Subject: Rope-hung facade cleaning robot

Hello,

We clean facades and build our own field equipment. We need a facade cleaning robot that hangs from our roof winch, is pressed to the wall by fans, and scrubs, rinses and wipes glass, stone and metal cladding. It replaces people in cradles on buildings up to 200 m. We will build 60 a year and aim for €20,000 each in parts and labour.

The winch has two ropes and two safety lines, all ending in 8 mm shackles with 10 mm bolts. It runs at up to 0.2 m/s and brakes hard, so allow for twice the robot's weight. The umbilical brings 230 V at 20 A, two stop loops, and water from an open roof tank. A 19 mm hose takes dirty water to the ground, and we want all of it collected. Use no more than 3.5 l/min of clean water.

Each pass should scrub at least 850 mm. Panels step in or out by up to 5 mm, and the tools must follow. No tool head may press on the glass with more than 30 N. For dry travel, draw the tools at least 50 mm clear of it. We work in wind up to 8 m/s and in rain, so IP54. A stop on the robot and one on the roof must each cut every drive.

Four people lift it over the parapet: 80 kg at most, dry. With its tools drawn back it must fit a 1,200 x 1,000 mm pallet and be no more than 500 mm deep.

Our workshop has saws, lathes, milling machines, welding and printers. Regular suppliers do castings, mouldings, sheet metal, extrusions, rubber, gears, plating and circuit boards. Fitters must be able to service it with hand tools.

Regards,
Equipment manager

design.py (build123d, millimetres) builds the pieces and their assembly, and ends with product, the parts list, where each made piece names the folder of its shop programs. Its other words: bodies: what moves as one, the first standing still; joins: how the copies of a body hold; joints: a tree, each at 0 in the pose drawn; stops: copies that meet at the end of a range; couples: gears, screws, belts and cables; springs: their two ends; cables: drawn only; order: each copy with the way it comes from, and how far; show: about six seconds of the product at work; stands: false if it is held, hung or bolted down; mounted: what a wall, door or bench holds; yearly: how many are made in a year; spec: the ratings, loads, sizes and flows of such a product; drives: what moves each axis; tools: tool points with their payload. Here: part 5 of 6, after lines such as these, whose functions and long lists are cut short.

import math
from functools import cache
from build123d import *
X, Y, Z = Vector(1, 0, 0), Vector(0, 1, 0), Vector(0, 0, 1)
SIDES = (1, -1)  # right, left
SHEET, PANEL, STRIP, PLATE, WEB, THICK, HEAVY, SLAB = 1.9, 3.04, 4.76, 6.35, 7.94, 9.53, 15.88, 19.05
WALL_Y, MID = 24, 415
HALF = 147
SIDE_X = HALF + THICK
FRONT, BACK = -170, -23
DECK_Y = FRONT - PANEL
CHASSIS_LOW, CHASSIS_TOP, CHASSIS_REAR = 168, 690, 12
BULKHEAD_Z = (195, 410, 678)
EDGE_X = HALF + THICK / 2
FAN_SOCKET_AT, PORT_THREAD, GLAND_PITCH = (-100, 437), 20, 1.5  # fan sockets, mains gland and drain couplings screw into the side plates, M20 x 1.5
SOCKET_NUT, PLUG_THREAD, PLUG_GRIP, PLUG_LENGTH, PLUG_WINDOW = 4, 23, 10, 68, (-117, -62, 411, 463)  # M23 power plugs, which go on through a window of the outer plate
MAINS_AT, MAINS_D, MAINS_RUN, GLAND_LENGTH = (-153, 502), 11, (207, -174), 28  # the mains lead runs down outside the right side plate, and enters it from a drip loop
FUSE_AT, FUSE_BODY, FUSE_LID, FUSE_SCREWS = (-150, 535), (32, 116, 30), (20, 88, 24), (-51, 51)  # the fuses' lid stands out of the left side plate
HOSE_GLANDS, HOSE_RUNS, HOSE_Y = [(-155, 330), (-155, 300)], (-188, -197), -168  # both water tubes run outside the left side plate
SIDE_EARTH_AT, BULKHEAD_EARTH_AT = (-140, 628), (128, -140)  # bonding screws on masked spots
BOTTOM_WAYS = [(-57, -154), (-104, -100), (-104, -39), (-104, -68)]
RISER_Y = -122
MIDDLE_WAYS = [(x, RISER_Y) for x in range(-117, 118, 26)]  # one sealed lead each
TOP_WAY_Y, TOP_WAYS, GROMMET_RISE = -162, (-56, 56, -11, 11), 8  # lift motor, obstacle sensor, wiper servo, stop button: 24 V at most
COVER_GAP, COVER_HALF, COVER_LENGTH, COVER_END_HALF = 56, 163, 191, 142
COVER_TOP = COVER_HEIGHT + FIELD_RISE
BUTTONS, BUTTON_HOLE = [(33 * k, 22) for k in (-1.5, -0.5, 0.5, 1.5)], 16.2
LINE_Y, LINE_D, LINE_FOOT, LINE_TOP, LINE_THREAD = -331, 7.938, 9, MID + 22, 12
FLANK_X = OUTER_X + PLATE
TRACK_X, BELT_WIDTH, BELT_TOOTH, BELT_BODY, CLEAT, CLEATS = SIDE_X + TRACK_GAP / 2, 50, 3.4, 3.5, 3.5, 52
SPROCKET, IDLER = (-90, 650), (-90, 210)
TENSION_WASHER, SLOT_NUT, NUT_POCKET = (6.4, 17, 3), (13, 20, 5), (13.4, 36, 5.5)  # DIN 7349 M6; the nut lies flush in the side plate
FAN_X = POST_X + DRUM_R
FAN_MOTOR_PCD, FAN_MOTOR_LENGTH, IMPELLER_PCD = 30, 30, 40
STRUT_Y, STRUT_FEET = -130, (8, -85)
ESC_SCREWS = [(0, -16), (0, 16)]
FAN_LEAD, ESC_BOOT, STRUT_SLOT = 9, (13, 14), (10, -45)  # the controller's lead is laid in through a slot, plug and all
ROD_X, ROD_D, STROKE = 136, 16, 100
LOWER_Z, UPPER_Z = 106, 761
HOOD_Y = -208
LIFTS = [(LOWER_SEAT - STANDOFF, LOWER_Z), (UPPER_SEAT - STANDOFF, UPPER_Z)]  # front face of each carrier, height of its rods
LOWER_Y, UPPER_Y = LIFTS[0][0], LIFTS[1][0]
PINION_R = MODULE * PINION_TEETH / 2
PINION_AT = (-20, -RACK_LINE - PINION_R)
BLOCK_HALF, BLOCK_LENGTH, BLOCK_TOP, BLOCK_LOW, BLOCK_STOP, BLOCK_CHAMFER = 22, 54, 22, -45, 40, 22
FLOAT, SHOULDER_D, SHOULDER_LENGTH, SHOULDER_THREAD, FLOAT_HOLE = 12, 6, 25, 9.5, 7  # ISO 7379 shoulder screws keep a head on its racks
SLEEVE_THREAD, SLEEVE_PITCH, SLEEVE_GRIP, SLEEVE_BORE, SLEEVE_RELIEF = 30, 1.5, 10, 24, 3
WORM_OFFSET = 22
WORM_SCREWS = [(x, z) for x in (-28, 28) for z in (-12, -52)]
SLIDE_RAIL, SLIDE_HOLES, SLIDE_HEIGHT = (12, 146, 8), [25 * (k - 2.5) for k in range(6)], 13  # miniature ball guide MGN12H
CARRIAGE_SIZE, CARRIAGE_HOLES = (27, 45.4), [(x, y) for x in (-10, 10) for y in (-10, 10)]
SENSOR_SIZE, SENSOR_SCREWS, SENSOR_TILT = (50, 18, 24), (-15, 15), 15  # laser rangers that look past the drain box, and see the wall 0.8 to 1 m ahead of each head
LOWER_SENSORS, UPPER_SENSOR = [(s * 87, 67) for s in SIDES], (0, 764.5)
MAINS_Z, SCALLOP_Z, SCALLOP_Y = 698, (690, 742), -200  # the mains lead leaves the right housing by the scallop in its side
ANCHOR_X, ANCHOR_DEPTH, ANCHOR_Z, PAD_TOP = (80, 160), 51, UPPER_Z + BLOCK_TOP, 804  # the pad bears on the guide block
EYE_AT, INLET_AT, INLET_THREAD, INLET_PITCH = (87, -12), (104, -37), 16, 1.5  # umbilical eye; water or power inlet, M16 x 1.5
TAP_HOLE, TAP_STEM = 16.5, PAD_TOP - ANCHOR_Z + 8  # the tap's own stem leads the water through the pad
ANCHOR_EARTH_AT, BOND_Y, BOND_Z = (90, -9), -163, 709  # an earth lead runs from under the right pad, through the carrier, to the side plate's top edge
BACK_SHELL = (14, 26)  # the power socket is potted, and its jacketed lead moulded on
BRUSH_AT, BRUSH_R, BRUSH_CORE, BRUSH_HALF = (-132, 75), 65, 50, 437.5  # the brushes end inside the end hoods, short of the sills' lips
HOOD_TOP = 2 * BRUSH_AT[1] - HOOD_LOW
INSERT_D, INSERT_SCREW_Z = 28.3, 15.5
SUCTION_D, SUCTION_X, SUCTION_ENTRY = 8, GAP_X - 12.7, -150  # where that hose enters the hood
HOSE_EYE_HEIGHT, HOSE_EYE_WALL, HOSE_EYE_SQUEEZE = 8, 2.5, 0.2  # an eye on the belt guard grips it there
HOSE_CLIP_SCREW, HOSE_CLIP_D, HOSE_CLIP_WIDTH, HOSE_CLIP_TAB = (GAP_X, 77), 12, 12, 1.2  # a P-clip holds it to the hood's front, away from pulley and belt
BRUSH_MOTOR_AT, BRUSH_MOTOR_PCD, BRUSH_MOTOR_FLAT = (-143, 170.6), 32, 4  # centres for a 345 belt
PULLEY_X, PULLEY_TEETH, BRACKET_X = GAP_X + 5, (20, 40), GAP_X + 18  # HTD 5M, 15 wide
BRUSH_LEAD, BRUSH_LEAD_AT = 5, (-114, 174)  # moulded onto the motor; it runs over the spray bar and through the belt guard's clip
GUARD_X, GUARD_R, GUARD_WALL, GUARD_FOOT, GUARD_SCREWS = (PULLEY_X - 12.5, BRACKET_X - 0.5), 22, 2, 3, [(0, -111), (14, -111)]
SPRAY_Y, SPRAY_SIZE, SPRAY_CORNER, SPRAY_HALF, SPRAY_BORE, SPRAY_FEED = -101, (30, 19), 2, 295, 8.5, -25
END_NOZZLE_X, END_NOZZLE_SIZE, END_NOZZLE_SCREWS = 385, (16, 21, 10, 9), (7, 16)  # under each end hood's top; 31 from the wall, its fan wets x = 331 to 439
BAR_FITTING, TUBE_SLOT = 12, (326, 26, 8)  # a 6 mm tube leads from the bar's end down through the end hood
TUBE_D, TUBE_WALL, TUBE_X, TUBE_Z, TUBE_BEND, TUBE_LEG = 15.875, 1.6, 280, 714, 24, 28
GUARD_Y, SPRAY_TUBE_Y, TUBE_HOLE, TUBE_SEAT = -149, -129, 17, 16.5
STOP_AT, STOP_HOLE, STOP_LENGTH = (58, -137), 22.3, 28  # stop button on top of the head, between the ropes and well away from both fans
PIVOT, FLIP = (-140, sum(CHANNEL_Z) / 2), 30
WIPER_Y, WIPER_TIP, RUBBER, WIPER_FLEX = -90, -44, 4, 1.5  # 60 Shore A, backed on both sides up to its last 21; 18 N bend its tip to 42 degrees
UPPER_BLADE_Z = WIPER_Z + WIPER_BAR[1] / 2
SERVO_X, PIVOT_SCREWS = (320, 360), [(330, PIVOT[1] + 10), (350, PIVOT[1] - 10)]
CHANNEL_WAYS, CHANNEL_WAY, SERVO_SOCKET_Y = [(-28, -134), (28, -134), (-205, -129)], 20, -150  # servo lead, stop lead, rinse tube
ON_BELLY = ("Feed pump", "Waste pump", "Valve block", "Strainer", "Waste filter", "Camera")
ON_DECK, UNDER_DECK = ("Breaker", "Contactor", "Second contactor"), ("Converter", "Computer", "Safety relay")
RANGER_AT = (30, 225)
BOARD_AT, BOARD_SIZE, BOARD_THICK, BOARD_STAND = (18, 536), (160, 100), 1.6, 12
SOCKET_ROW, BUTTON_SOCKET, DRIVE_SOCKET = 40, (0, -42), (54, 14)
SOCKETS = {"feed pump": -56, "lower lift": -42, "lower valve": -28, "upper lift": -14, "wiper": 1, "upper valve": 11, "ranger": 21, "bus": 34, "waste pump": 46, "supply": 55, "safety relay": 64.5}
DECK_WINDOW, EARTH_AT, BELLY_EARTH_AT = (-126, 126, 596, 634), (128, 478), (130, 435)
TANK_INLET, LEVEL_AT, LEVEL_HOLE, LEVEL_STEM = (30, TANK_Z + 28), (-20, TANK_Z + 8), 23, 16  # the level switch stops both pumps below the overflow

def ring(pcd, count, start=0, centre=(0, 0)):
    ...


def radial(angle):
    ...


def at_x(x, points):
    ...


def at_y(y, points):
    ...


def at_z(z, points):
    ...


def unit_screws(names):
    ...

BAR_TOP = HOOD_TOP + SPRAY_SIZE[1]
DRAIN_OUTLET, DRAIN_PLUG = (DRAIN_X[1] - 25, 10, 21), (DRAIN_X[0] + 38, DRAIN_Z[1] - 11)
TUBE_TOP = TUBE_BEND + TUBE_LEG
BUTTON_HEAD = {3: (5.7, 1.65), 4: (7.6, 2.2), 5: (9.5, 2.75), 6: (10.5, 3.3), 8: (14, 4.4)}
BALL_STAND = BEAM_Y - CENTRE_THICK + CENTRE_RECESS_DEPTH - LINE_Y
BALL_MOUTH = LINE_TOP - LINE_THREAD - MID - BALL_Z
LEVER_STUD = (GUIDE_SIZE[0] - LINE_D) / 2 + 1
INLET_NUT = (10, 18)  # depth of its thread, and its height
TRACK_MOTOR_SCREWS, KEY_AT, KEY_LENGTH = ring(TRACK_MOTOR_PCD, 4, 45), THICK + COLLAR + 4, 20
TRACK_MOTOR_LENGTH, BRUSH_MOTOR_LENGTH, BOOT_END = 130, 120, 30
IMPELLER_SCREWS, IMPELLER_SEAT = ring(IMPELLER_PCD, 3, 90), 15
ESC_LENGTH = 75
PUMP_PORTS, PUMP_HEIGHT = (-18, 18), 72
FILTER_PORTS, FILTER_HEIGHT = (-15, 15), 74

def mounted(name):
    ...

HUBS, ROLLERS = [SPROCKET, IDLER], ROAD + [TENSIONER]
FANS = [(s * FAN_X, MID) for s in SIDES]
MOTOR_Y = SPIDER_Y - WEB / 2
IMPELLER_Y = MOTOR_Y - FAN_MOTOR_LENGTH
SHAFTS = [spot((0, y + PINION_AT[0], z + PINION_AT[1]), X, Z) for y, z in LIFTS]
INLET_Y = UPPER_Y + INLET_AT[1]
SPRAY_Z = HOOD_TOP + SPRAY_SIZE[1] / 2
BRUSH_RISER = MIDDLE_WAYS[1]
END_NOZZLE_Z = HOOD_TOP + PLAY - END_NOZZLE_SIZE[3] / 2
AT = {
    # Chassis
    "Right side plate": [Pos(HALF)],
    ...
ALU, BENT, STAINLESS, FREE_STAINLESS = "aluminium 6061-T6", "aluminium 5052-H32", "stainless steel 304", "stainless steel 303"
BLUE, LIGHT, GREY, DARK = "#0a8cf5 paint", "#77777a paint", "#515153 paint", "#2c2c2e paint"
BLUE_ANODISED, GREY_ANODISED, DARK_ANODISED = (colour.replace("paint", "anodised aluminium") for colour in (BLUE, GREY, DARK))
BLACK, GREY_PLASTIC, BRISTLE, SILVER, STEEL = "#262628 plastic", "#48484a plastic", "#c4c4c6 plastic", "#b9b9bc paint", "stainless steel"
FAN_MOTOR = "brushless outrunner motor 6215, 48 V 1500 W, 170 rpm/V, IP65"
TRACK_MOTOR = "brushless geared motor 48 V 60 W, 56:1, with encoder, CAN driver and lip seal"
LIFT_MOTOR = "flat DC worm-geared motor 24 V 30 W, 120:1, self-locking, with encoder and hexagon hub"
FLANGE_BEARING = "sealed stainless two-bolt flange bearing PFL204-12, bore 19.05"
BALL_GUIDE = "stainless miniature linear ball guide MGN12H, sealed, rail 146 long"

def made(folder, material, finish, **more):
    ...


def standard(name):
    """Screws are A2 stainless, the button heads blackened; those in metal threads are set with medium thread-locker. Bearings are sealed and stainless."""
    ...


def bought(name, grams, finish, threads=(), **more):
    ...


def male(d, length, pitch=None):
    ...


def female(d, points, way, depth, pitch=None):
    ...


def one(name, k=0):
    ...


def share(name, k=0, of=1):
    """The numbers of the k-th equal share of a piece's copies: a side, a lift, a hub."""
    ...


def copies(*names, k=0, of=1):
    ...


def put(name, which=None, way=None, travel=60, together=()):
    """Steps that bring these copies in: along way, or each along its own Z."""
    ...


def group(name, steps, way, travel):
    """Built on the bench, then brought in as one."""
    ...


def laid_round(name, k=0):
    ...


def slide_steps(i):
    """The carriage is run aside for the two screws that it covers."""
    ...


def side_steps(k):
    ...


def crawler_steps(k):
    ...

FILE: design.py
def lift_steps(k):
    half, level = lambda name: share(name, k, 2), LIFT_NAMES[k]
    steps = [*put("Lift motor", [k], together=["Lift motor hub"]), *put("Cross shaft", [k], travel=220)]
    for i, s in zip(half("Rack"), SIDES):
        guide = [*put("Guide block", [i]), *put("Guide bush", [i]), *put("Pilot bush", [i]), *put("Rack", [i], travel=90), *put("Stop washer", [i]), *put("Stop screw", [i])]
        steps += [*put("Pinion", [i], X * s), *put("Pinion screw", [i]), *group(f"{level} guide {i + 1}", guide, X * s, 70), *put("Shaft bush", [i]), *put("Shaft washer", [i]), *put("Shaft screw", [i])]
    return [*steps, *put(f"{level.title()} carrier", None, Y), *put("Block screw", half("Block screw")), *put("Lift motor screw", half("Lift motor screw")),
            *put("Obstacle sensor", ([0, 1], [2])[k]), *put("Sensor screw", (range(4), [4, 5])[k]), *put(f"{level.title()} sleeve", travel=120), *put(f"{level.title()} dome")]


def fan_steps(k):
    half, side = lambda name, of=2: share(name, k, of), SIDE_NAMES[k]
    fan = [*put("Spider", [k]), *put("Rear guard", [k]), *put("Rear guard screw", half("Rear guard screw")), *put("Nacelle", [k], travel=140), *put("Nacelle screw", half("Nacelle screw", 4)), *put("Fan stator", [k], travel=90, together=["Fan rotor"]),
           *put("Fan motor screw", half("Fan motor screw"), travel=150), *put("Drum", [k], travel=200), *put("Spider screw", half("Spider screw"))]
    # One drum screw comes in from behind, over the strut, and the other from the front; each path leads out from the screw's seat
    ways = [[SIDES[k] * 110, 0, 0], [0, 0, 60], [0, 320, 0]], [[SIDES[k] * 60, 0, 0], [0, -200, 0]]
    drum_screws = [{"put": [one("Drum screw", i)], "path": way} for i, way in zip(half("Drum screw"), ways)]
    return [*group(side + " fan set", fan, -Y, 220), *drum_screws, *put("Post spider screw", [k]), *put("Nacelle screw", share("Nacelle screw", 2 + k, 4)),
            *put(f"{side.title()} impeller", travel=90), *put("Impeller screw", half("Impeller screw")), *put("Spinner", [k]), *put("Spinner screw", half("Spinner screw"), travel=20)]


SIDE_NAMES, LIFT_NAMES = ("right", "left"), ("lower", "upper")
BELLY_COUNT, DECK_COUNT = len(unit_screws(ON_BELLY)), len(unit_screws(ON_BELLY + ON_DECK))
BELLY_STEPS = [*put("Belly"), *put("Belly seal", None, -Y), *[step for name in ON_BELLY for step in put(name, travel=100)], *put("Unit screw", range(BELLY_COUNT)), *put("Earth stud", [1], Y), *put("Earth nut", [1]),
               *put("Power supply", travel=100), *put("Heat sink"), *put("Sink screw"), *put("Ranger", travel=100), *put("Ranger nut", travel=80)]
DECK_STEPS = [*put("Deck"), *put("Deck nut"), *put("Window trim", None, -Y), *put("Standoff", None, Y), *put("Earth stud", [0], -Y), *put("Earth nut", [0]), *[step for name in ON_DECK + UNDER_DECK for step in put(name, travel=100)],
              *put("Unit screw", range(DECK_COUNT, len(AT["Unit screw"]))), *put("Unit screw", range(BELLY_COUNT, DECK_COUNT)), *put("Controller board", travel=90), *put("Board screw", travel=90)]
TOP_STEPS = [*put("Top bulkhead"), *put("Earth screw", [3]), *slide_steps(2), *slide_steps(3), *put("Saddle"), *put("Saddle screw")]
CHASSIS_STEPS = [*side_steps(1), *put("Gland"), *put("Fuse block", None, X), *put("Fuse block screw"), *put("Bottom bulkhead", None, X), *put("Cable bush"), *put("Middle bulkhead", None, X), *put("Riser grommet"),
                 *put("Brush grommet"), *put("Earth screw", [2]), *group("top set", TOP_STEPS, X, 60), *put("Lead grommet", None, -Y), *group("right side", [*side_steps(0), *put("Mains gland"), *put("Earth screw", [4])], X, 150),
                 *put("Bulkhead screw"), *crawler_steps(0), *crawler_steps(1), *group("deck set", DECK_STEPS, -Y, 200), *put("Deck screw")]
# Deck, fuses and mains lead are wired while the box is open behind; the belly is plugged on by its service loops, and its hoses through the deck's hand hole.
# The tank's hose and lead are joined outside that hole, and their slack goes back in; the drain couplings are screwed into the tank's elbows from the flank.
CLOSING_STEPS = [*group("belly set", BELLY_STEPS, Y, 150), *put("Belly screw"),
                 *group("tank set", [*put("Tank"), *put("Tank barb"), *put("Tank elbow"), *put("Level seal"), *put("Level switch", travel=70), *put("Tank cap")], -Y, 170),
                 *put("Tank strap", travel=150), *put("Strap screw", travel=150), *put("Return coupling", travel=130), *put("Cover seal", travel=150)]
HOOD_STEPS = [*put("Hood"), *put("Hood nut", travel=20), *group("spray set", [*put("Spray bar"), *put("Bar fitting"), *put("Nozzle"), *put("Bar elbow"), *put("Gap brush"), *put("Gap brush screw")], Z, 60), *put("Bar screw"),
              *put("Stay screw", travel=20), *put("Motor bracket"), *put("Bracket screw"),
              *put("Brush motor", None, X, 60, ["Brush motor shaft"]), *put("Brush motor screw", travel=40), *put("Motor pulley", None, -X, 40), *put("Pulley screw"), *laid_round("Brush belt"),
              *put("Belt guard", None, Z), *put("Belt guard screw"),
              *put("Drain box", None, -Y), *put("Drain screw", travel=140), *put("Drain barb", travel=30), *put("Drain plug")]
LOWER_STEPS = [*lift_steps(0), *put("Float spring", [0, 1]), *group("backbone set", [*put("Backbone"), *put("Buffer", [0, 1], -Y)], Y, 60), *put("Rack screw", [0, 1]),
               *group("hood set", HOOD_STEPS, Y, 80), *put("Hood screw", travel=140), *put("Hose clip", travel=140), *put("Hose clip screw", travel=140), *put("Wing", None, Z), *put("Wing screw")]
# The belt hangs on its motor before the shaft is there: the pulley is slid into it, and the shaft through the pulley.
BRUSH_STEPS = [*put("Brush pulley", None, -X, 40), *put("Brush shaft", travel=1020), *put("Middle brush", travel=520), *put("Short brush", travel=520), *put("Brush pin", [0, 1, 4], travel=110),
               *put("Cheek", [0], X, 220), *put("Cheek", [1], -X, 220), *put("Flange housing", travel=220, together=["Flange insert"]), *put("Flange screw", travel=200), *put("Insert screw"),
               *put("Right end hood", None, X, 220), *put("Left end hood", None, -X, 220), *put("Cheek screw", travel=15),
               *put("Band", [0], X, 140), *put("Band", [1], -X, 140), *put("End nozzle", None, Y), *put("End nozzle screw", travel=15), *put("End brush", travel=200), *put("Brush pin", [2, 3], travel=110),
               *put("Sill", None, Y, 130), *group("lip set", [*put("Lower strip"), *put("Lower blade"), *put("Lower clamp")], Y, 60), *put("Lower blade screw"), *put("Sill screw")]
WIPER_STEPS = [*put("Wiper bar"), *put("Upper blade"), *put("Upper strip"), *put("Upper blade screw"), *put("Wiper arm", [0], X), *put("Wiper arm", [1], -X), *put("Arm screw"),
               *put("Wiper servo", None, X, together=["Servo shaft"]), *put("Pivot pin"), *put("Pivot block", None, -X), *put("Arm set screw")]
CHANNEL_STEPS = [*put("Channel"), *put("Buffer", [2, 3], -Y), *put("Channel nut", travel=20), *put("Channel grommet", travel=20), *put("Stop button"), *put("Stop nut", travel=30), *put("Tube block", None, Y), *put("Tube block screw"),
                 *put("Guard tube", None, -Z), *put("Spray tube", None, -Z), *put("Rinse nozzle"), *put("Tube screw", travel=30), *put("Tube elbow", travel=12.5), *put("Tube plug", travel=14)]
UPPER_STEPS = [*lift_steps(1), *group("right anchor set", [*put("Right anchor"), *put("Power socket"), *put("Earth screw", [5])], Z, 80),
               *group("left anchor set", [*put("Left anchor"), *put("Water tap"), *put("Inlet fitting"), *put("Umbilical eye")], Z, 80), *put("Anchor screw", travel=80), *put("Tie bar", None, -Y), *put("Tie bar screw"), *put("Lashing screw")]
UPPER_HEAD_STEPS = [*put("Float spring", [2, 3]), *group("channel set", CHANNEL_STEPS, Y, 200), *put("Rack screw", [2, 3], travel=80), *put("Hanger screw", range(4, 8), travel=20),
                    *group("wiper set", WIPER_STEPS, Y, 100), *put("Servo screw"), *put("Pivot screw"), *put("Right end cover", None, X, 170), *put("Left end cover", None, -X, 170), *put("End cover screw")]
UPPER_COVER_STEPS = [*put("Upper cover"), *put("Louvre"), *put("Louvre screw", travel=150), *put("Filter mat", None, Y, 150), *put("Button"), *put("Button nut", travel=150)]
BEAM_STEPS = [*put("Beam"), *put("Centre plate"), *put("Centre screw"), *put("Line ring"), *put("Ball joint")]

CARRIER_STEPS = [*put("Carrier cover"), *group("guide set", [*put("Rod guide"), *put("Ferrule")], -Y, 60), *put("Guide screw", travel=80)]
ORDER = [*LOWER_STEPS, *group("chassis", CHASSIS_STEPS, Z, 120), *put("Carrier screw", travel=170), *put("Hanger screw", range(4), travel=20), *BRUSH_STEPS,
         *group("upper lift", UPPER_STEPS, -Y, 280), *put("Head screw", travel=170), *UPPER_HEAD_STEPS, *CLOSING_STEPS,
         *put("Lower cover", travel=240), *put("Cover clamp", travel=240), *put("Cover screw", (2, 3, 6, 7), travel=240),
         *put("Right housing", None, -Y, 180), *put("Left housing", None, -Y, 180), *put("Housing screw"), *put("Sleeve ring", travel=100), *group("carrier set", CARRIER_STEPS, -Y, 180), *put("Carrier cover screw", travel=170),
         *fan_steps(0), *fan_steps(1), *put("Rim"), *put("Front guard"), *put("Front guard screw"), *group("beam set", BEAM_STEPS, -Y, 100), *put("Beam screw"), *put("Line rod", None, -Z, 440), *put("Clamp lever", travel=40),
         # The upper cover goes on last, past the beam: its four screws give the way to the breaker and the controller
         {"group": "upper cover set", "steps": UPPER_COVER_STEPS}, {"put": ["@upper cover set"], "path": [[0, -95, 0], [0, 0, 5], [0, -100, 0]]}, *put("Cover screw", (0, 1, 4, 5), travel=240)]

BODIES = {
    "frame": [],
    **{f"{side} fan": copies("Fan rotor", "Impeller screw", "Spinner", "Spinner screw", k=k, of=2) + copies(f"{side.title()} impeller") for k, side in enumerate(SIDE_NAMES)},
    **{f"{side} sprocket": copies("Track motor shaft", "Key", k=k, of=2) + [one(n, 2 * k) for n in ("Track wheel", "Stub axle", "Bearing inner", "Hub cap", "Cap screw")] for k, side in enumerate(SIDE_NAMES)},
    **{f"{side} idler": [one(n, 2 * k + 1) for n in ("Track wheel", "Stub axle", "Bearing inner", "Hub cap", "Cap screw")] + [one("Stub axle", 4 + k), one("Bearing inner", 4 + k)] for k, side in enumerate(SIDE_NAMES)},
    **{f"roller {i + 1}": [one("Roller", i)] for i in share("Roller")},
    **{f"{level} cross shaft": copies("Lift motor hub", "Cross shaft", "Pinion", "Pinion screw", "Shaft washer", "Shaft screw", k=k, of=2) for k, level in enumerate(LIFT_NAMES)},
    **{f"{level} racks": copies("Rack", "Stop washer", "Stop screw", "Rack screw", "Float spring", k=k, of=2) for k, level in enumerate(LIFT_NAMES)},
    "lower head": copies("Buffer", "Guide carriage", "Hanger screw", k=0, of=2) + copies(
        "Hanger", "Carriage screw", "Backbone", "Hood", "Hood screw", "Hose clip", "Hose clip screw", "Right end hood", "Left end hood", "Band", "Cheek", "Cheek screw", "Flange housing", "Flange screw", "Brush belt", "Motor bracket", "Hood nut",
        "Bracket screw", "Brush motor", "Brush motor screw", "Spray bar", "Bar screw", "Stay screw", "Bar fitting", "End nozzle", "End nozzle screw", "Belt guard", "Belt guard screw", "Nozzle", "Bar elbow", "Gap brush", "Gap brush screw", "Sill", "Sill screw",
        "Lower blade", "Lower strip", "Lower clamp", "Lower blade screw", "Drain box", "Drain screw", "Drain barb", "Drain plug"),
    "upper head": copies("Buffer", "Guide carriage", "Hanger screw", k=1, of=2) + copies(
        "Saddle", "Saddle screw", "Channel", "Right end cover", "Left end cover", "Channel nut", "Channel grommet", "End cover screw", "Stop button", "Stop nut", "Guard tube", "Spray tube", "Rinse nozzle",
        "Tube block", "Tube block screw", "Tube screw", "Tube elbow", "Tube plug", "Wiper servo", "Servo screw", "Pivot block", "Pivot screw"),
    "brush": copies("Brush shaft", "Middle brush", "Short brush", "End brush", "Brush pin", "Brush pulley", "Flange insert", "Insert screw"),
    "brush drive": copies("Brush motor shaft", "Motor pulley", "Pulley screw"),
    "wiper": copies("Servo shaft", "Pivot pin", "Wiper arm", "Arm set screw", "Wiper bar", "Arm screw", "Upper blade", "Upper strip", "Upper blade screw"),
}


def hinge(name, on, moves, at, axis, **more):
    return {"name": name, "type": "hinge", "on": on, "moves": moves, "at": list(at), "axis": list(axis), **more}


JOINTS = [
    *[hinge(f"{side} fan", "frame", f"{side} fan", (s * FAN_X, IMPELLER_Y, MID), Y) for s, side in zip(SIDES, SIDE_NAMES)],
    *[hinge(f"{side} track", "frame", f"{side} sprocket", (s * TRACK_X, *SPROCKET), X) for s, side in zip(SIDES, SIDE_NAMES)],
    *[hinge(f"{side} idler", "frame", f"{side} idler", (s * TRACK_X, *IDLER), X) for s, side in zip(SIDES, SIDE_NAMES)],
    *[hinge(f"roller {i + 1}", "frame", f"roller {i + 1}", at, X) for i, at in enumerate((s * TRACK_X, *p) for s in SIDES for p in ROLLERS)],
    *[{"name": f"{level} lift", "type": "slide", "on": "frame", "moves": f"{level} racks", "at": [ROD_X, y, z], "axis": list(Y), "range": [0, STROKE]} for level, (y, z) in zip(LIFT_NAMES, LIFTS)],
    *[{"name": f"{level} float", "type": "slide", "on": f"{level} racks", "moves": f"{level} head", "at": [ROD_X, y, z], "axis": list(Y), "range": [-FLOAT, 0], "after": {f"{level} lift": STROKE}}
      for level, (y, z) in zip(LIFT_NAMES, LIFTS)],
    *[hinge(f"{level} cross shaft", "frame", f"{level} cross shaft", shaft.position, X) for level, shaft in zip(LIFT_NAMES, SHAFTS)],
    hinge("brush", "lower head", "brush", (0, *BRUSH_AT), X),
    hinge("brush drive", "lower head", "brush drive", (PULLEY_X, *BRUSH_MOTOR_AT), X),
    hinge("wiper flip", "upper head", "wiper", (0, *PIVOT), X, range=[-FLIP, FLIP]),
]
COUPLES = [
    *[{"follows": f"{side} idler", "drive": f"{side} track", "between": [one("Track wheel", 2 * k + 1), one("Track wheel", 2 * k)], "belt": one("Track belt", k)} for k, side in enumerate(SIDE_NAMES)],
    *[{"follows": f"roller {i + 1}", "drive": f"{side} track", "between": [one("Roller", i), one("Track wheel", 2 * k)], "belt": one("Track belt", k)} for k, side in enumerate(SIDE_NAMES) for i in share("Roller", k, 2)],
    *[{"follows": f"{level} cross shaft", "drive": f"{level} lift", "ratio": -math.degrees(1 / PINION_R), "between": [one("Pinion", 2 * k), one("Rack", 2 * k)]} for k, level in enumerate(LIFT_NAMES)],
    {"follows": "brush drive", "drive": "brush", "between": [one("Motor pulley"), one("Brush pulley")], "belt": one("Brush belt")},
]
JOINS = [
    *[[c, one(host), "press"] for name, host in (("Deck nut", "Deck"), ("Standoff", "Deck"), ("Hood nut", "Hood"), ("Channel nut", "Channel"), ("Brush pin", "Brush shaft"),
                                                 ("Tank elbow", "Tank"), ("Level seal", "Tank"), ("Level switch", "Level seal"), ("Drain plug", "Drain box"), ("Drain barb", "Drain box"), ("Tank barb", "Tank"), ("Tank cap", "Tank"),
                                                 ("Cable bush", "Bottom bulkhead"), ("Channel grommet", "Channel"), ("Riser grommet", "Middle bulkhead"), ("Brush grommet", "Middle bulkhead"),
                                                 ("Lead grommet", "Top bulkhead")) for c in copies(name)],
    *[[c, host, "press"] for c, host in zip(copies("Earth stud"), copies("Deck", "Belly"))],
    *[[one(name), one("Roller axle", share("Roller axle", k, 2)[-1]), "press"] for k, name in enumerate(("Lead holder", "Hose holder"))],
    *[[one("Stub axle", i), one("Track wheel", w), "press"] for i, w in enumerate((0, 1, 2, 3, 1, 3))],
    *[[one("Bearing inner", i), one("Stub axle", i), "press"] for i in share("Stub axle")],
    *[[one("Bearing outer", i), host, "press"] for i, host in enumerate(copies("Hub boss", "Right side plate", "Left side plate"))],
    *[[one(name, i), one("Guide block", i), "press"] for name in ("Guide bush", "Pilot bush", "Shaft bush") for i in share(name)],
    *[[c, host, "glue"] for c, host in zip(copies("Buffer"), 2 * copies("Backbone") + 2 * copies("Channel"))],
    *[[one("Sleeve ring", i), one("Upper sleeve", i), "glue"] for i in (0, 1)],
    *[[one(f"{level} dome", i), one(f"{level} sleeve", i), "glue"] for level in ("Lower", "Upper") for i in (0, 1)],
    *[[one("Rim", k), one("Drum", k), "glue"] for k in (0, 1)],
    *[[one(name, k), one(f"{side.title()} end hood"), "glue"] for name in ("Band", "Sill") for k, side in enumerate(SIDE_NAMES)],
    *[[c, one(host), "glue"] for name, host in (("Ferrule", "Rod guide"), ("Belly seal", "Belly"), ("Cover seal", "Deck"), ("Window trim", "Deck"),
                                                ("Filter mat", "Upper cover")) for c in copies(name)],
    # Bulkheads, deck, drain box, the hood's laps and the lip's ends are bedded in sealant, which carries no load and isn't drawn
]


def bent(d, body, corners):
    """Points and directions along straight runs, with a bend at each corner."""
    points = [Vector(p) for p in corners]
    ways = [(b - a).normalized() for a, b in zip(points, points[1:])]
    through = [(points[0], ways[0])]
    for p, a, b in zip(points[1:], ways, ways[1:]):
        reach = 3.2 * d * math.tan(math.radians(a.get_angle(b)) / 2)
        through += [(p - a * reach, a), (p + b * reach, b)]
    through.append((points[-1], ways[-1]))
    kept = [q for k, q in enumerate(through) if k == 0 or (q[0] - through[k - 1][0]).length > 0.5]
    return [[body, [round(v, 2) for v in p], [round(v, 4) for v in w]] for p, w in kept]


def cable(d, corners, head=None, on_head=(), finish="black rubber", on="frame"):
    """A lead or hose on one body; with head, it goes on through a free loop to that head."""
    return {"d": d, "finish": finish, "through": bent(d, on, corners) + (bent(d, head, on_head) if head else [])}


def hose(d, *route, on="frame"):
    return cable(d, *route, finish="#30343a plastic", on=on)


def on_unit(name, u, v, h):
    return (mounted(name)[0] * Pos(u, v, h)).position


def reach_unit(name, u, v, h, y=RISER_Y):
    """The last two corners of a run that meets a unit's face squarely."""
    end = on_unit(name, u, v, h)
    return [(end.X, y, end.Z), tuple(end)]


def from_board(socket, y=RISER_Y, z=612, dx=0):
    """From a socket on the board, over its edge and through the deck's window."""
    x, row = BOARD_AT[0] + SOCKETS[socket] + dx, BOARD_AT[1] + SOCKET_ROW
    return [(x, BOARD_FACE, row), (x, BOARD_FACE - 22, row), (x, BOARD_FACE - 22, z), (x, y, z)]


def from_switchgear(name, u, h, z, y):
    """From a top terminal, through the deck's window."""
    start = on_unit(name, u, 38 + 3 * (name == "Breaker"), h)
    return [tuple(start), (start.X, start.Y, z), (start.X, y, z)]


def riser(k):
    """Down through the middle bulkhead."""
    return [(*MIDDLE_WAYS[k], 470), (*MIDDLE_WAYS[k], 392)]


def from_computer(x, k):
    """From its top edge, over and down through the middle bulkhead."""
    top = on_unit("Computer", 0, 20, 0).Z
    return [(x, -154, top), (x, -154, top + 16), (*MIDDLE_WAYS[k], top + 16), riser(k)[1]]


def at_fuses(y, z, x):
    """The last two corners of a run from x that meets the back of the fuse block."""
    return [(x, y, z), (FUSE_BODY[2] - HALF, y, z)]


def beside_fuses(x, z, y):
    """The last two corners of a run from y that meets the fuse block's side."""
    return [(x, y, z), (x, FUSE_AT[0] + FUSE_BODY[0] / 2, z)]


def down_to_carrier(dx):
    """Through the bottom bulkhead, and in under the carrier's cover."""
    x = LIFT_WAY[0] + dx
    return [(x, LIFT_WAY[1], 250), (x, LIFT_WAY[1], 154), (x, -200, 154), (x, LOWER_Y - 7, 143), (x, LOWER_Y - 7, 120)]


def up_to_carrier(x, z):
    """Through the top bulkhead and the carrier."""
    return [(x, TOP_WAY_Y, 660), (x, TOP_WAY_Y, 705), (x, UPPER_Y - 7, 720), (x, UPPER_Y - 7, z)]


def coiled(x, start):
    """A fan motor's lead: its slack lets it be plugged outside the nacelle."""
    rear = STRUT_Y - ESC_LENGTH
    corners = [(17, 0, 0), *[(17, 90 * k, 11 + 4 * k) for k in range(6)], (4.3, 610, 47), (4.3, 610, rear - MOTOR_Y)]
    return [(x + r * radial(start + a).X, rear - depth, MID + r * radial(start + a).Y) for r, a, depth in corners]


def earth(*corners):
    return cable(3, corners, finish="green plastic")


BOARD_FACE = FRONT - BOARD_STAND - BOARD_THICK
UPPER_LOOP_Z, STOP_LOOP_Z, SLACK_Y = 725, 729.5, -109
WORM_Z = PINION_AT[1] - WORM_OFFSET
TRACK_SOCKET_X = HALF - TRACK_MOTOR_LENGTH + 14
(LIFT_WAY, SUCTION_WAY, SPRAY_WAY, BRUSH_WAY), (SERVO_WAY, STOP_WAY, TUBE_WAY) = BOTTOM_WAYS, CHANNEL_WAYS
BRUSH_BOOT_X = BRACKET_X + PANEL + BRUSH_MOTOR_LENGTH - BOOT_END
MAINS_IN, DRIP_X = (HALF, *MAINS_AT), FLANK_X + 9  # the mains lead's jacket ends inside the sealed bay
EARTH_HEAD, BOND_FRONT = BUTTON_HEAD[4][1], UPPER_Y + ANCHOR_EARTH_AT[1]
DECK_EARTH, SIDE_EARTH = (EARTH_AT[0], FRONT + 11, EARTH_AT[1]), [(HALF - EARTH_HEAD, *SIDE_EARTH_AT), (BULKHEAD_EARTH_AT[0], *SIDE_EARTH_AT)]
SUCTION_Y, CLIPPED_Y = HOOD_Y + DRAIN_OUTLET[1], HOOD_Y + SHEET + HOSE_CLIP_D / 2
SENSOR_TOP = LOWER_SENSORS[0][1] + SENSOR_SIZE[1] / 2
DRIVE_AT = (BOARD_AT[0] + DRIVE_SOCKET[0], BOARD_AT[1] + DRIVE_SOCKET[1])
CONTACTORS = ("Contactor", "Second contactor")
END_TUBES = [at_y(SPRAY_Y, [(s * (SPRAY_HALF + BAR_FITTING), SPRAY_Z), (s * (TUBE_SLOT[0] - 10), SPRAY_Z), (s * (TUBE_SLOT[0] + 8), END_NOZZLE_Z), (s * (END_NOZZLE_X - END_NOZZLE_SIZE[0]), END_NOZZLE_Z)]) for s in SIDES]

# Supply rails:
#   230 V, 20 A   roof's own 30 mA breaker -> umbilical socket -> gland -> breaker -> power supply, 2.5 mm2: 15 A in work, 19 A at peak; earth leads to deck, belly, both side plates, both walls of the mains bay and the right anchor
#   48 V, 94 A    power supply -> first pole of both contactors in series -> fuse block, 16 mm2 -> speed controllers (29 A in work, 36 A peak; 40 A fuses, 45 A plugs, 4 mm2 silicone),
#                 track motors (2.5 A peak each), brush motor (6.3 A peak); with the converter's 5 A, 66 A in work and 88 A with every drive at its peak
#   48 V, 7.5 A   power supply -> fuse block's direct way -> converter
#   24 V, 10 A    converter -> controller board -> computer, ranger, safety relay and, through the second pole of both contactors, the drive rail (8.5 A peak): lifts, wiper, pumps, valves
#   5 V, 3.3 V    regulators on the board -> lift encoders, microcontroller, CAN transceiver; the computer feeds the camera, the three obstacle sensors and the tank's level switch
# Drivers: fans, their speed controllers; tracks and brush, the drivers in the motors; lifts, the board's two bridges (2.4 A peak), which also read the encoders;
#   wiper, the board's servo output; pumps and valves, its low-side switches; the four buttons, the ranger and the safety relay's state, its inputs.
# The stop buttons on the robot and on the roof each open both channels of the safety relay. It drops both contactors, which cuts every drive, the fans too; the robot then hangs on its ropes.
#   A welded pole shows on its mirror contact, and the relay doesn't reset. The fans have guards, and the roof's stop also stays pressed for launch and landing.
# The CAN pair rides in the 48 V cables from the fuse block's junction; small plugs and ring terminals aren't drawn
CABLES = [
    # mains and earth; what ends on the belly has a service loop
    cable(MAINS_D, [(INLET_AT[0], INLET_Y, ANCHOR_Z - BACK_SHELL[1]), (INLET_AT[0], INLET_Y, MAINS_Z), (*MAINS_RUN, MAINS_Z), (*MAINS_RUN, 610), (DRIP_X, MAINS_AT[0], 560), (DRIP_X, MAINS_AT[0], MAINS_AT[1] - 9),
                    (SIDE_X + GLAND_LENGTH + 4, *MAINS_AT), MAINS_IN]),
    cable(7, [MAINS_IN, (120, *MAINS_AT), *from_switchgear("Breaker", -5, 35, 604, MAINS_AT[0])[::-1]]),
    earth(MAINS_IN, (136, *MAINS_AT), (EARTH_AT[0], -146, EARTH_AT[1]), DECK_EARTH),
    cable(7, [*from_switchgear("Breaker", -14, 22, 608, SLACK_Y), (30, SLACK_Y, 608), (30, SLACK_Y, 545), *reach_unit("Power supply", 118, 15, 62, SLACK_Y)]),
    earth(*reach_unit("Power supply", 118, -22, 62, -100)[::-1], (30, -100, 508), (30, -100, EARTH_AT[1]), (EARTH_AT[0], -100, EARTH_AT[1]), DECK_EARTH),
    earth(tuple(on_unit("Power supply", 112, -26, 62)), (112, -96, 504), (BELLY_EARTH_AT[0], -96, 470), (BELLY_EARTH_AT[0], -82, BELLY_EARTH_AT[1]), (BELLY_EARTH_AT[0], BACK - 11, BELLY_EARTH_AT[1])),
    earth(DECK_EARTH, (*BULKHEAD_EARTH_AT, EARTH_AT[1]), *SIDE_EARTH[::-1]),
    earth(DECK_EARTH, *at_z(EARTH_AT[1], [BULKHEAD_EARTH_AT]), *at_z(BULKHEAD_Z[1] + THICK + EARTH_HEAD, [BULKHEAD_EARTH_AT])),
    earth(*SIDE_EARTH, (*BULKHEAD_EARTH_AT, BULKHEAD_Z[2] - EARTH_HEAD)),
    earth((*BULKHEAD_EARTH_AT, BULKHEAD_Z[2] - EARTH_HEAD), (*BULKHEAD_EARTH_AT, 664), (-BULKHEAD_EARTH_AT[0], BULKHEAD_EARTH_AT[1], 664), *[(-x, y, z) for x, y, z in SIDE_EARTH[::-1]]),
    earth(*[(ANCHOR_EARTH_AT[0], BOND_FRONT, z) for z in (ANCHOR_Z - EARTH_HEAD, BOND_Z)], (EDGE_X, BOND_FRONT, BOND_Z), *[(EDGE_X, BOND_Y, z) for z in (BOND_Z, CHASSIS_TOP + EARTH_HEAD)]),
    # stop circuit
    cable(4, [MAINS_IN, (134, *MAINS_AT), (112, -131, 492), (-69, -131, 492), *reach_unit("Safety relay", -31, 8, 32, -116)]),
    cable(4, [*reach_unit("Safety relay", 31, 8, 32, -114)[::-1], (-131, -114, 474), (-60, -128, 500), (-60, -128, 600), (TOP_WAYS[3], TOP_WAY_Y + 10, 640), (TOP_WAYS[3], TOP_WAY_Y, 664), *at_z(STOP_LOOP_Z, [(TOP_WAYS[3], TOP_WAY_Y), (-3, TOP_WAY_Y)])],
          "upper head", [(-3, STOP_WAY[1], STOP_LOOP_Z), *[(STOP_WAY[0] + 4, STOP_WAY[1], z) for z in (STOP_LOOP_Z, 775)], (STOP_AT[0] - 11, STOP_AT[1], 775)]),
    *[cable(3, [*from_switchgear(name, 8, 24, 602, -164), (x, -164, 584), (x, -164, on_unit("Safety relay", 0, 18, 0).Z)]) for name, x in zip(CONTACTORS, (-104, -97))],
    cable(3, [*from_board("safety relay", -145, 622), (-52, -145, 622), (-66, -164, 590), (-66, -164, on_unit("Safety relay", 0, 18, 0).Z)]),
    *[cable(4, [(DRIVE_AT[0] + dx, BOARD_FACE, DRIVE_AT[1]), (DRIVE_AT[0] + dx, DECK_Y - h, DRIVE_AT[1]), *from_switchgear(name, -9, h, z, 0)[1::-1]]) for name, dx, h, z in zip(CONTACTORS, (4, -4), (47, 42), (598, 588))],
    *[cable(d, [*from_switchgear(CONTACTORS[0], -9, h, z, 0)[:2], *from_switchgear(CONTACTORS[1], u, h, z, 0)[1::-1]]) for d, u, h, z in ((7, -1, 12, 592), (4, -9, 28, 582))],
    # 48 V
    cable(7, [*reach_unit("Power supply", -112, 18, 62, SLACK_Y)[::-1], (-20, SLACK_Y, 548), (-20, SLACK_Y, 612), *from_switchgear(CONTACTORS[0], 9, 38, 612, SLACK_Y)[::-1]], finish="red plastic"),
    cable(7, [*from_switchgear(CONTACTORS[1], 14, 38, 612, -155), *at_fuses(-155, 560, -74)], finish="red plastic"),
    cable(7, [*reach_unit("Power supply", -112, -22, 62, -96)[::-1], *beside_fuses(-130, 508, -123)]),
    cable(4, [*reach_unit("Power supply", -106, 6, 62, -96)[::-1], *beside_fuses(-130, 536, -123)], finish="red plastic"),
    cable(5, at_fuses(-155, 520, on_unit("Converter", 0, 0, 0).X - 45)),
    cable(7, [*beside_fuses(-139, 490, -90)[::-1], (-60, -90, FAN_SOCKET_AT[1]), (20, -90, FAN_SOCKET_AT[1]), (80, *FAN_SOCKET_AT), (HALF, *FAN_SOCKET_AT)]),
    cable(7, [*beside_fuses(-122, 486, FAN_SOCKET_AT[0])[::-1], (-122, *FAN_SOCKET_AT), (-HALF, *FAN_SOCKET_AT)]),
    *[cable(FAN_LEAD, [(s * (SIDE_X + SOCKET_NUT + PLUG_LENGTH), *FAN_SOCKET_AT), (s * 250, *FAN_SOCKET_AT), (s * FAN_X, -74, MID), (s * FAN_X, STRUT_Y + ESC_BOOT[1], MID)]) for s in SIDES],
    *[cable(3, coiled(x, start)) for x, _ in FANS for start in (0, 120, 240)],
    *[cable(5, [*at_fuses(-140, z, s * TRACK_SOCKET_X)[::-1], (s * TRACK_SOCKET_X, -140, SPROCKET[1]), (s * TRACK_SOCKET_X, SPROCKET[0] - 30, SPROCKET[1])]) for s, z in zip(SIDES, (574, 584))],
    # the brush motor's lead is fast to the head as far as the belt guard's far side; from there it swings level with the two hoses, over the spray bar and beside all that turns
    cable(BRUSH_LEAD, [*at_fuses(-142, 505, BRUSH_RISER[0])[::-1], *riser(1), (-80, -112, 225), (*BRUSH_WAY, 225), (*BRUSH_WAY, BULKHEAD_Z[0])],
          "lower head", at_x(GUARD_X[0] - 8, [BRUSH_LEAD_AT]) + at_x(BRUSH_BOOT_X, [BRUSH_LEAD_AT])),
    # 24 V and signals
    cable(4, [*from_board("supply", -154), (BOARD_AT[0] + SOCKETS["supply"], -154, on_unit("Converter", 0, 38, 0).Z)]),
    cable(4, [*from_board("bus", -152, 617, -2.2), (-45, -152, 617), *at_fuses(-155, 540, -45)]),
    cable(4, [*from_board("bus", -128, 604, 2.2), *reach_unit("Computer", -46, 12, 32, -116)]),
    cable(4, [*from_computer(MIDDLE_WAYS[5][0], 5), *reach_unit("Camera", 0, 0, 40, -112)]),
    cable(4, [*from_computer(42, 7), (LIFT_WAY[0] - 2.2, LIFT_WAY[1] + 20, 330), *down_to_carrier(-2.2), (-76, LOWER_Y - 7, 98), (-76, LOWER_Y - 7, SENSOR_TOP)]),
    cable(3, [(s * 68, LOWER_Y - 11, z) for s, z in ((-1, SENSOR_TOP), (-1, 108), (1, 108), (1, SENSOR_TOP))]),
    cable(4, [(10, -156, on_unit("Computer", 0, 20, 0).Z), (10, -156, 590), *up_to_carrier(TOP_WAYS[1], UPPER_SENSOR[1]), (SENSOR_SIZE[0] / 2, UPPER_Y - 7, UPPER_SENSOR[1])]),
    cable(4, [*from_computer(51, 8), (56, -104, 340), (56, -104, 262), (10, -112, 262), (LEVEL_AT[0], -112, LEVEL_AT[1]), (LEVEL_AT[0], DECK_Y + 14, LEVEL_AT[1])]),
    cable(4, [*from_board("ranger"), *riser(4), (12, -100, 250), (RANGER_AT[0], -100, RANGER_AT[1]), (RANGER_AT[0], BACK + PANEL - 45, RANGER_AT[1])]),
    cable(4, [*from_board("feed pump"), *riser(0), *reach_unit("Feed pump", 0, -50, 66)]),
    cable(4, [*from_board("waste pump"), *riser(9), *reach_unit("Waste pump", 0, -50, 66)]),
    cable(4, [*from_board("lower valve"), *riser(3), *reach_unit("Valve block", -25, -5, 54)]),
    cable(4, [*from_board("upper valve"), *riser(6), *reach_unit("Valve block", 25, -5, 54)]),
    cable(4, [*from_board("lower lift"), *riser(2), *down_to_carrier(2.2), (-58, LOWER_Y - 7, 95), (-58, LOWER_Y - 7, LOWER_Z + WORM_Z), (-43, LOWER_Y - 7, LOWER_Z + WORM_Z)]),
    cable(4, [*from_board("upper lift", TOP_WAY_Y + 8), *up_to_carrier(TOP_WAYS[0], 720)[:2], (TOP_WAYS[0], UPPER_Y - 7, UPPER_Z + WORM_Z), (-43, UPPER_Y - 7, UPPER_Z + WORM_Z)]),
    cable(4, [*from_board("wiper", TOP_WAY_Y), (TOP_WAYS[2], TOP_WAY_Y, 660), *at_z(UPPER_LOOP_Z, [(TOP_WAYS[2], TOP_WAY_Y), (3, TOP_WAY_Y)])],
          "upper head", [(3, SERVO_WAY[1], UPPER_LOOP_Z), (*SERVO_WAY, UPPER_LOOP_Z), (*SERVO_WAY, PIVOT[1] + 12), (-70, SERVO_SOCKET_Y, PIVOT[1] + 12), (6 - SERVO_X[0], SERVO_SOCKET_Y, PIVOT[1] + 12)]),
    *[cable(3, [(x, DECK_Y - COVER_TOP + 26, MID + COVER_GAP + y), (x, -264, MID + COVER_GAP + y), (x / 11 + BOARD_AT[0], -200, BOARD_AT[1] + BUTTON_SOCKET[1]), (x / 11 + BOARD_AT[0], BOARD_FACE, BOARD_AT[1] + BUTTON_SOCKET[1])]) for x, y in BUTTONS],
    # clean water: tap, strainer and reducer, pump, both valves, sprays; nylon tube for 25 bar, none of it in the electrics' bay
    hose(6, [(-INLET_AT[0], INLET_Y, ANCHOR_Z - INLET_NUT[1]), (-INLET_AT[0], INLET_Y, 704), (-INLET_AT[0], HOSE_Y + 3, 704), (-150, HOSE_Y + 3, 699), (HOSE_RUNS[0], HOSE_Y, 699), (HOSE_RUNS[0], HOSE_Y, 470),
             (-199, HOSE_GLANDS[0][0], 370), (-199, *HOSE_GLANDS[0]), (-125, *HOSE_GLANDS[0]), *reach_unit("Strainer", -24, 0, 38, HOSE_GLANDS[0][0])]),
    hose(6, [*reach_unit("Strainer", 24, 0, 38, -140)[::-1], *reach_unit("Feed pump", PUMP_PORTS[0], 42, PUMP_HEIGHT, -140)]),
    hose(6, [*reach_unit("Feed pump", PUMP_PORTS[1], 42, PUMP_HEIGHT, -142)[::-1], *reach_unit("Valve block", 0, -23, 34, -142)]),
    hose(6, [*reach_unit("Valve block", -25, 23, 34, -152)[::-1], (-128, -152, 226), (-128, -63, 226), (*SPRAY_WAY, 226), (*SPRAY_WAY, BULKHEAD_Z[0])],
         "lower head", [(SPRAY_FEED - 18, SPRAY_Y, BAR_TOP + 9), (SPRAY_FEED - 16, SPRAY_Y, BAR_TOP + 9)]),
    *[hose(6, run, on="lower head") for run in END_TUBES],
    hose(6, [*reach_unit("Valve block", 25, 23, 34, -162)[::-1], (-50, -162, HOSE_GLANDS[1][1]), (-100, -162, HOSE_GLANDS[1][1]), (-130, *HOSE_GLANDS[1]), (-209, *HOSE_GLANDS[1]), (-209, HOSE_Y, 380),
             (HOSE_RUNS[1], HOSE_Y, 480), (HOSE_RUNS[1], HOSE_Y, UPPER_LOOP_Z), (-172, HOSE_Y + 2, UPPER_LOOP_Z)],
         "upper head", [(-172, TUBE_WAY[1], UPPER_LOOP_Z), (TUBE_WAY[0] - 2, TUBE_WAY[1], UPPER_LOOP_Z), (TUBE_WAY[0] - 2, TUBE_WAY[1], TUBE_Z + TUBE_TOP + 9), (16 - TUBE_X, SPRAY_TUBE_Y, TUBE_Z + TUBE_TOP + 9)]),
    # waste water: drain box, filter, pump and tank; the lower drain coupling takes the hose that hangs to the ground, and the upper one stays open as vent and overflow
    hose(SUCTION_D, [*reach_unit("Waste filter", FILTER_PORTS[0], 0, FILTER_HEIGHT, -138)[::-1], (-82, -138, 238), (*SUCTION_WAY, 238), (*SUCTION_WAY, BULKHEAD_Z[0])],
         "lower head", [*at_x(SUCTION_X, [(SUCTION_ENTRY, HOOD_TOP + HOSE_EYE_HEIGHT), (SUCTION_ENTRY, 122), (CLIPPED_Y, 100), (CLIPPED_Y, 60), (SUCTION_Y, DRAIN_OUTLET[2])]), (DRAIN_OUTLET[0] + 16, SUCTION_Y, DRAIN_OUTLET[2])]),
    hose(8, [*reach_unit("Waste filter", FILTER_PORTS[1], 0, FILTER_HEIGHT, -142)[::-1], (72, -142, 300), *reach_unit("Waste pump", PUMP_PORTS[0], 42, PUMP_HEIGHT, -142)]),
    hose(8, [*reach_unit("Waste pump", PUMP_PORTS[1], 42, PUMP_HEIGHT, -132)[::-1], (132, -128, 290), (132, -112, 222), (TANK_INLET[0], -128, 222), (TANK_INLET[0], -128, TANK_INLET[1]), *at_y(DECK_Y + 16, [TANK_INLET])]),  # 200 of slack
]


def wiping(flip):
    """The upper lift's setting at which the blade's edge presses on the wall, with the head half-way along its float."""
    turn = math.radians(flip)
    edge = max((WIPER_TIP - PIVOT[0]) * math.cos(turn) - (z - PIVOT[1]) * math.sin(turn) for z in (UPPER_BLADE_Z, UPPER_BLADE_Z + RUBBER))
    return {"upper lift": round(WALL_Y + WIPER_FLEX - PIVOT[0] - edge + FLOAT / 2), "upper float": -FLOAT / 2, "wiper flip": flip}


product = {
    "name": "Facade cleaning robot with two fans",
    "yearly": 60,
    "pieces": {
        "Right side plate": made("right_side_plate", ALU, DARK),
        "Left side plate": made("left_side_plate", ALU, DARK),
        "Bottom bulkhead": made("bottom_bulkhead", ALU, DARK_ANODISED),
        "Middle bulkhead": made("middle_bulkhead", ALU, DARK_ANODISED),
        "Top bulkhead": made("top_bulkhead", ALU, DARK_ANODISED),
        "Bulkhead screw": standard("ISO7380 M5x20"),
        "Belly": made("belly", BENT, DARK),
        "Belly screw": standard("ISO7380 M4x12"),
        "Belly seal": made("belly_seal", "foam", "black rubber"),
        "Deck": made("deck", BENT, DARK),
        "Window trim": bought("self-adhesive rubber edge trim", 12, "black rubber", material="rubber"),
        "Deck screw": standard("ISO7380 M4x12"),
        "Deck nut": standard("CLINCH M4"),
        "Gland": standard("GLAND M12"),
        "Mains gland": bought("cable gland M20 x 1.5, IP68, with strain relief, for 7 to 13 mm", 12, BLACK, male(PORT_THREAD, THICK, GLAND_PITCH)),
        "Fan socket": bought("sealed panel socket M23 for an M20 x 1.5 hole, 48 V 45 A with a CAN pair", 45, BLACK,
                             male(PORT_THREAD, THICK, GLAND_PITCH) + [{"male": True, "d": PLUG_THREAD, "pitch": 1, "from": [0, 0, SOCKET_NUT], "to": [0, 0, SOCKET_NUT + PLUG_GRIP]}]),
        "Fan plug": bought("keyed cable plug M23, IP67, 48 V 45 A with a CAN pair", 70, BLACK, female(PLUG_THREAD, [(0, 0, 0)], Z, PLUG_GRIP + 1, 1)),
        "Cable bush": bought("split rubber cable bush 17 x 10", 1, "black rubber", material="rubber"),

        "Riser grommet": bought("split sealing grommet 17, IP66, for 4", 3, "black rubber", material="rubber EPDM"),
        "Brush grommet": bought("split sealing grommet 17, IP66, for 5", 3, "black rubber", material="rubber EPDM"),
        "Lead grommet": bought("split cable-entry grommet with a raised collar, IP66, for 4", 3, "black rubber", material="rubber EPDM"),
        "Return coupling": bought("bulkhead hose tail M20 x 1.5 for 19 mm hose, with an 18 mm stem", 16, BLACK, male(PORT_THREAD, THICK, GLAND_PITCH), material="acetal (POM)"),
        "Upper cover": made("upper_cover", "ASA", BLUE),
        "Lower cover": made("lower_cover", "ASA", BLUE),
        "Cover seal": made("cover_seal", "foam", "black rubber"),
        "Filter mat": bought("enclosure filter mat, IP54", 2, "white plastic", material="felt"),
        "Cover clamp": made("cover_clamp", BENT, LIGHT),
        "Cover screw": standard("ISO7380 M4x10"),
        "Louvre": made("louvre", "PA12", BLACK),
        "Louvre screw": standard("TAPPING 2.9x9.5"),
        "Button": bought("sealed push button 16 mm, IP67, 24 V 2 A", 14, BLACK, male(16, 26, 1)),
        "Button nut": bought("panel nut M16x1", 3, STEEL, female(16, [(0, 0, 0)], Z, 3, 1)),
        "Post": made("post", ALU, DARK),
        "Post screw": standard("ISO4762 M6x30"),
        "Beam": made("beam", BENT, GREY),
        "Beam screw": standard("ISO7380 M6x16"),
        "Centre plate": made("centre_plate", ALU, GREY),
        "Centre screw": standard("ISO7380 M4x10"),
        "Ball joint": bought("angle joint DIN 71802 M6", 26, BLACK, male(6, 8) + female(6, [(0, BALL_MOUTH, BALL_STAND)], Y, LINE_THREAD + 2)),
        "Line ring": bought("eye screw M4 x 8", 6, BLACK, male(4, 8)),
        "Line rod": made("line_rod", "aluminium 7075-T6", "aluminium"),
        "Rod guide": made("rod_guide", ALU, GREY),
        "Guide screw": standard("ISO7380 M5x16"),
        "Ferrule": made("ferrule", STAINLESS, STEEL),
        "Clamp lever": bought("adjustable clamp lever M5 x 25", 16, LIGHT, male(5, LEVER_STUD)),
        "Track motor": bought(TRACK_MOTOR, 1400, BLACK, female(4, at_z(0, TRACK_MOTOR_SCREWS), -Z, 9)),
        "Track motor shaft": bought(TRACK_MOTOR, 85, STEEL),
        "Key": bought("parallel key DIN 6885 5x5x20", 4, STEEL),
        "Track motor screw": standard("ISO7380 M4x16"),
        "Track wheel": made("track_wheel", ALU, DARK_ANODISED),
        "Stub axle": made("stub_axle", STAINLESS, STEEL),
        "Bearing inner": standard("BEARING 6002"),
        "Bearing outer": standard("BEARING 6002"),
        "Hub boss": made("hub_boss", ALU, GREY_ANODISED),
        "Boss screw": standard("ISO7380 M4x12"),
        "Hub cap": made("hub_cap", ALU, BLUE_ANODISED),
        "Cap screw": standard("ISO7380 M5x16"),
        "Roller axle": made("roller_axle", STAINLESS, STEEL),
        "Tension axle": made("tension_axle", STAINLESS, STEEL),
        "Hose holder": bought("push-on rubber clip for a 12.7 mm bar and two 6 mm tubes", 9, "black rubber", material="rubber EPDM"),
        "Lead holder": bought("push-on rubber clip for a 12.7 mm bar and an 11 mm cable", 9, "black rubber", material="rubber EPDM"),
        "Roller": made("roller", "acetal (POM)", BLACK),
        "Axle washer": bought("heavy washer DIN 7349 M6", 4, STEEL, material=STAINLESS),
        "Axle bolt": standard("ISO4762 M6x80"),
        "Tension washer": bought("heavy washer DIN 7349 M6", 4, STEEL, material=STAINLESS),
        "Tension bolt": standard("ISO4762 M6x80"),
        "Tension nut": bought("slot nut M6, 13 x 20 x 5", 9, STEEL, female(6, [(0, 0, 0)], Z, SLOT_NUT[2]), material=STAINLESS),
        "Track belt": bought("endless belt HTD 1248-8M-50 with non-marking rubber cleats", 520, "#232325 rubber", material="rubber"),
        "Outer plate": made("outer_plate", ALU, GREY),
        "Rail": made("rail", ALU, GREY),
        "Rail screw": standard("ISO7380 M5x16"),
        "Grip": made("grip", "PA12", GREY_PLASTIC),
        "Grip screw": standard("ISO4762 M5x16"),
        "Bumper": bought("rubber buffer 36 x 24, M6 female", 38, "#606062 rubber", female(6, [(0, 0, 0)], Z, 12)),
        "Bumper screw": standard("ISO7380 M6x16"),
        "Stop button": bought("emergency stop button 22 mm, IP67, latching, two opening contacts 24 V 2 A, with a moulded-on flexing lead", 45, "red plastic", male(22, STOP_LENGTH, 1)),
        "Stop nut": bought("panel nut M22x1", 6, STEEL, female(22, [(0, 0, 0)], Z, 4, 1)),
        "Strut": made("strut", ALU, DARK),
        "Strut screw": standard("ISO7380 M5x16"),
        "Speed controller": bought("potted brushless speed controller 48 V 40 A, CAN, with its supply lead", 170, BLACK, female(4, at_z(0, ESC_SCREWS), Z, 8)),
        "Controller screw": standard("ISO7380 M4x16"),
        "Drum": made("drum", BENT, DARK),
        "Rim": made("rim", "aluminium 6063-T6", BLUE_ANODISED),
        "Front guard": bought("welded stainless wire fan guard 339, gaps of 8 mm, with a middle plate", 400, STEEL, material=STAINLESS),
        "Front guard screw": standard("ISO7380 M3x6"),
        "Rear guard": bought("welded stainless wire fan guard 330, gaps of 8 mm, with a 65 mm bore", 360, STEEL, material=STAINLESS),
        "Rear guard screw": standard("ISO7380 M4x8"),
        "Spider": made("spider", ALU, DARK),
        "Spider screw": standard("ISO7380 M4x10"),
        "Post spider screw": standard("ISO4762 M4x30"),
        "Drum screw": standard("ISO7380 M6x16"),
        "Nacelle": made("nacelle", ALU, DARK_ANODISED),
        "Nacelle screw": standard("ISO7380 M4x16"),
        "Fan stator": bought(FAN_MOTOR, 290, BLACK, female(4, at_z(0, ring(FAN_MOTOR_PCD, 4, 45)), Z, 8)),
        "Fan rotor": bought(FAN_MOTOR, 190, BLACK, female(4, at_z(FAN_MOTOR_LENGTH, IMPELLER_SCREWS), -Z, 6)),
        "Fan motor screw": standard("ISO4762 M4x14"),
        "Right impeller": bought("three-blade impeller 320 mm, right hand", 310, SILVER, material="PA6-GF30"),
        "Left impeller": bought("three-blade impeller 320 mm, left hand", 310, SILVER, material="PA6-GF30"),
        "Impeller screw": standard("ISO4762 M4x20"),
        "Spinner": made("spinner", ALU, BLUE_ANODISED),
        "Spinner screw": standard("ISO4026 M4x6"),
        "Lower carrier": made("lower_carrier", ALU, GREY),
        "Upper carrier": made("upper_carrier", ALU, DARK),
        "Carrier screw": standard("ISO4762 M5x20"),
        "Head screw": standard("ISO4762 M5x25"),
        "Lift motor": bought(LIFT_MOTOR, 680, BLACK, female(4, at_y(0, WORM_SCREWS), -Y, 9)),
        "Lift motor hub": bought(LIFT_MOTOR, 90, STEEL),
        "Lift motor screw": standard("ISO7380 M4x16"),
        "Cross shaft": made("cross_shaft", FREE_STAINLESS, STEEL),
        "Pinion": made("pinion", "phosphor bronze", "bronze"),
        "Pinion screw": standard("ISO4026 M4x5"),
        "Guide block": made("guide_block", ALU, DARK_ANODISED, threads=female(SLEEVE_THREAD, [(0, -BLOCK_LENGTH, 0)], Y, SLEEVE_GRIP + 1.5, SLEEVE_PITCH)),
        "Block screw": standard("ISO7380 M5x20"),
        "Guide bush": bought("polymer plain bush 16 x 18 x 10", 1, "beige plastic", material="PA6"),
        "Pilot bush": bought("polymer plain bush 16 x 18 x 20", 2, "beige plastic", material="PA6"),
        "Shaft bush": made("shaft_bush", "acetal (POM)", BLACK),
        "Shaft washer": bought("large washer ISO 7093 M5", 1.5, STEEL, material=STAINLESS),
        "Shaft screw": standard("ISO7380 M5x10"),
        "Rack": made("rack", FREE_STAINLESS, STEEL),
        "Stop washer": made("stop_washer", STAINLESS, STEEL),
        "Stop screw": standard("ISO7380 M6x12"),
        "Buffer": bought("self-adhesive polyurethane buffer ring 17 x 24 x 4.5", 1, BLACK, material="TPU"),
        "Rack screw": bought("shoulder screw ISO 7379 6 x 25, M5", 9, STEEL, male(5, SHOULDER_THREAD), material=STAINLESS),
        "Float spring": made("float_spring", STAINLESS, STEEL),
        "Guide rail": bought(BALL_GUIDE, 95, STEEL),
        "Guide carriage": bought(BALL_GUIDE, 54, STEEL, female(3, at_z(SLIDE_HEIGHT, CARRIAGE_HOLES), -Z, 4)),
        "Guide rail screw": standard("ISO4762 M3x8"),
        "Hanger": made("hanger", ALU, DARK_ANODISED),
        "Carriage screw": standard("ISO4762 M3x12"),
        "Saddle": made("saddle", ALU, DARK_ANODISED),
        "Saddle screw": standard("ISO7380 M3x6"),
        "Hanger screw": standard("ISO7380 M5x12"),
        "Obstacle sensor": bought("sealed laser range sensor, 2 m, 5 V 0.5 W, CAN", 35, BLACK, female(4, [(x, 0, 0) for x in SENSOR_SCREWS], Z, 8)),
        "Sensor screw": standard("ISO7380 M4x16"),
        "Lower sleeve": made("lower_sleeve", ALU, DARK_ANODISED, threads=male(SLEEVE_THREAD, SLEEVE_GRIP, SLEEVE_PITCH)),
        "Upper sleeve": made("upper_sleeve", ALU, DARK_ANODISED, threads=male(SLEEVE_THREAD, SLEEVE_GRIP, SLEEVE_PITCH)),
        "Lower dome": made("lower_dome", ALU, BLUE_ANODISED),
        "Upper dome": made("upper_dome", ALU, BLUE_ANODISED),
        "Sleeve ring": made("sleeve_ring", ALU, BLUE_ANODISED),
        "Carrier cover": made("carrier_cover", "PA12", LIGHT),
        "Carrier cover screw": standard("ISO4762 M4x12"),
        "Wing": made("wing", ALU, LIGHT),
        "Wing screw": standard("ISO7380 M5x16"),
        "Tie bar": made("tie_bar", STAINLESS, STEEL),
        "Tie bar screw": standard("ISO7380 M4x16"),
        "Lashing screw": standard("ISO7380 M4x8"),
        "Right housing": made("right_housing", "PA12", GREY),
        "Left housing": made("left_housing", "PA12", GREY),
        "Housing screw": standard("ISO7380 M4x10"),
        "Right anchor": made("right_anchor", ALU, GREY),
        "Left anchor": made("left_anchor", ALU, GREY),
        "Anchor screw": standard("ISO4762 M6x30"),
        "Umbilical eye": bought("eye bolt M6", 11, BLACK, male(6, 12)),
        "Water tap": bought("mini ball valve with a bulkhead stem M16 x 1.5 and a quick coupling, 25 bar", 75, BLACK, male(INLET_THREAD, TAP_STEM, INLET_PITCH)),
        "Inlet fitting": bought("female compression fitting M16 x 1.5 with an EPDM face seal, for 6 mm tube, 25 bar", 26, STEEL, female(INLET_THREAD, [(0, 0, 0)], Z, INLET_NUT[0], INLET_PITCH)),
        "Power socket": bought("insulated hybrid socket for an M16 x 1.5 hole, IP68, 230 V 20 A with earth and four stop-loop contacts, potted, with a moulded-on jacketed lead", 35, BLACK, male(INLET_THREAD, PAD_TOP - ANCHOR_Z, INLET_PITCH)),
        "Earth screw": standard("ISO7380 M4x8"),
        "Backbone": made("backbone", ALU, GREY),
        "Hood": made("hood", BENT, DARK),
        "Hood screw": standard("ISO7380 M5x10"),
        "Hose clip": bought("rubber-lined stainless P-clip DIN 3016, 8 x 12", 5, STEEL, material=STAINLESS),
        "Hose clip screw": standard("ISO7380 M5x10"),
        "Right end hood": made("right_end_hood", BENT, GREY),
        "Left end hood": made("left_end_hood", BENT, GREY),
        "Sill": made("sill", "PA12", DARK),
        "Band": made("band", "ASA", BLUE.replace("paint", "plastic")),
        "Cheek": made("cheek", ALU, DARK_ANODISED),
        "Cheek screw": standard("ISO7380 M4x12"),
        "Flange housing": bought(FLANGE_BEARING, 160, STEEL),
        "Flange insert": bought(FLANGE_BEARING, 70, STEEL, female(4, [(INSERT_D / 2, 0, INSERT_SCREW_Z)], -X, 4.6)),
        "Flange screw": standard("ISO7380 M8x12"),
        "Insert screw": standard("ISO4026 M4x4"),
        "Brush shaft": made("brush_shaft", STAINLESS, STEEL),
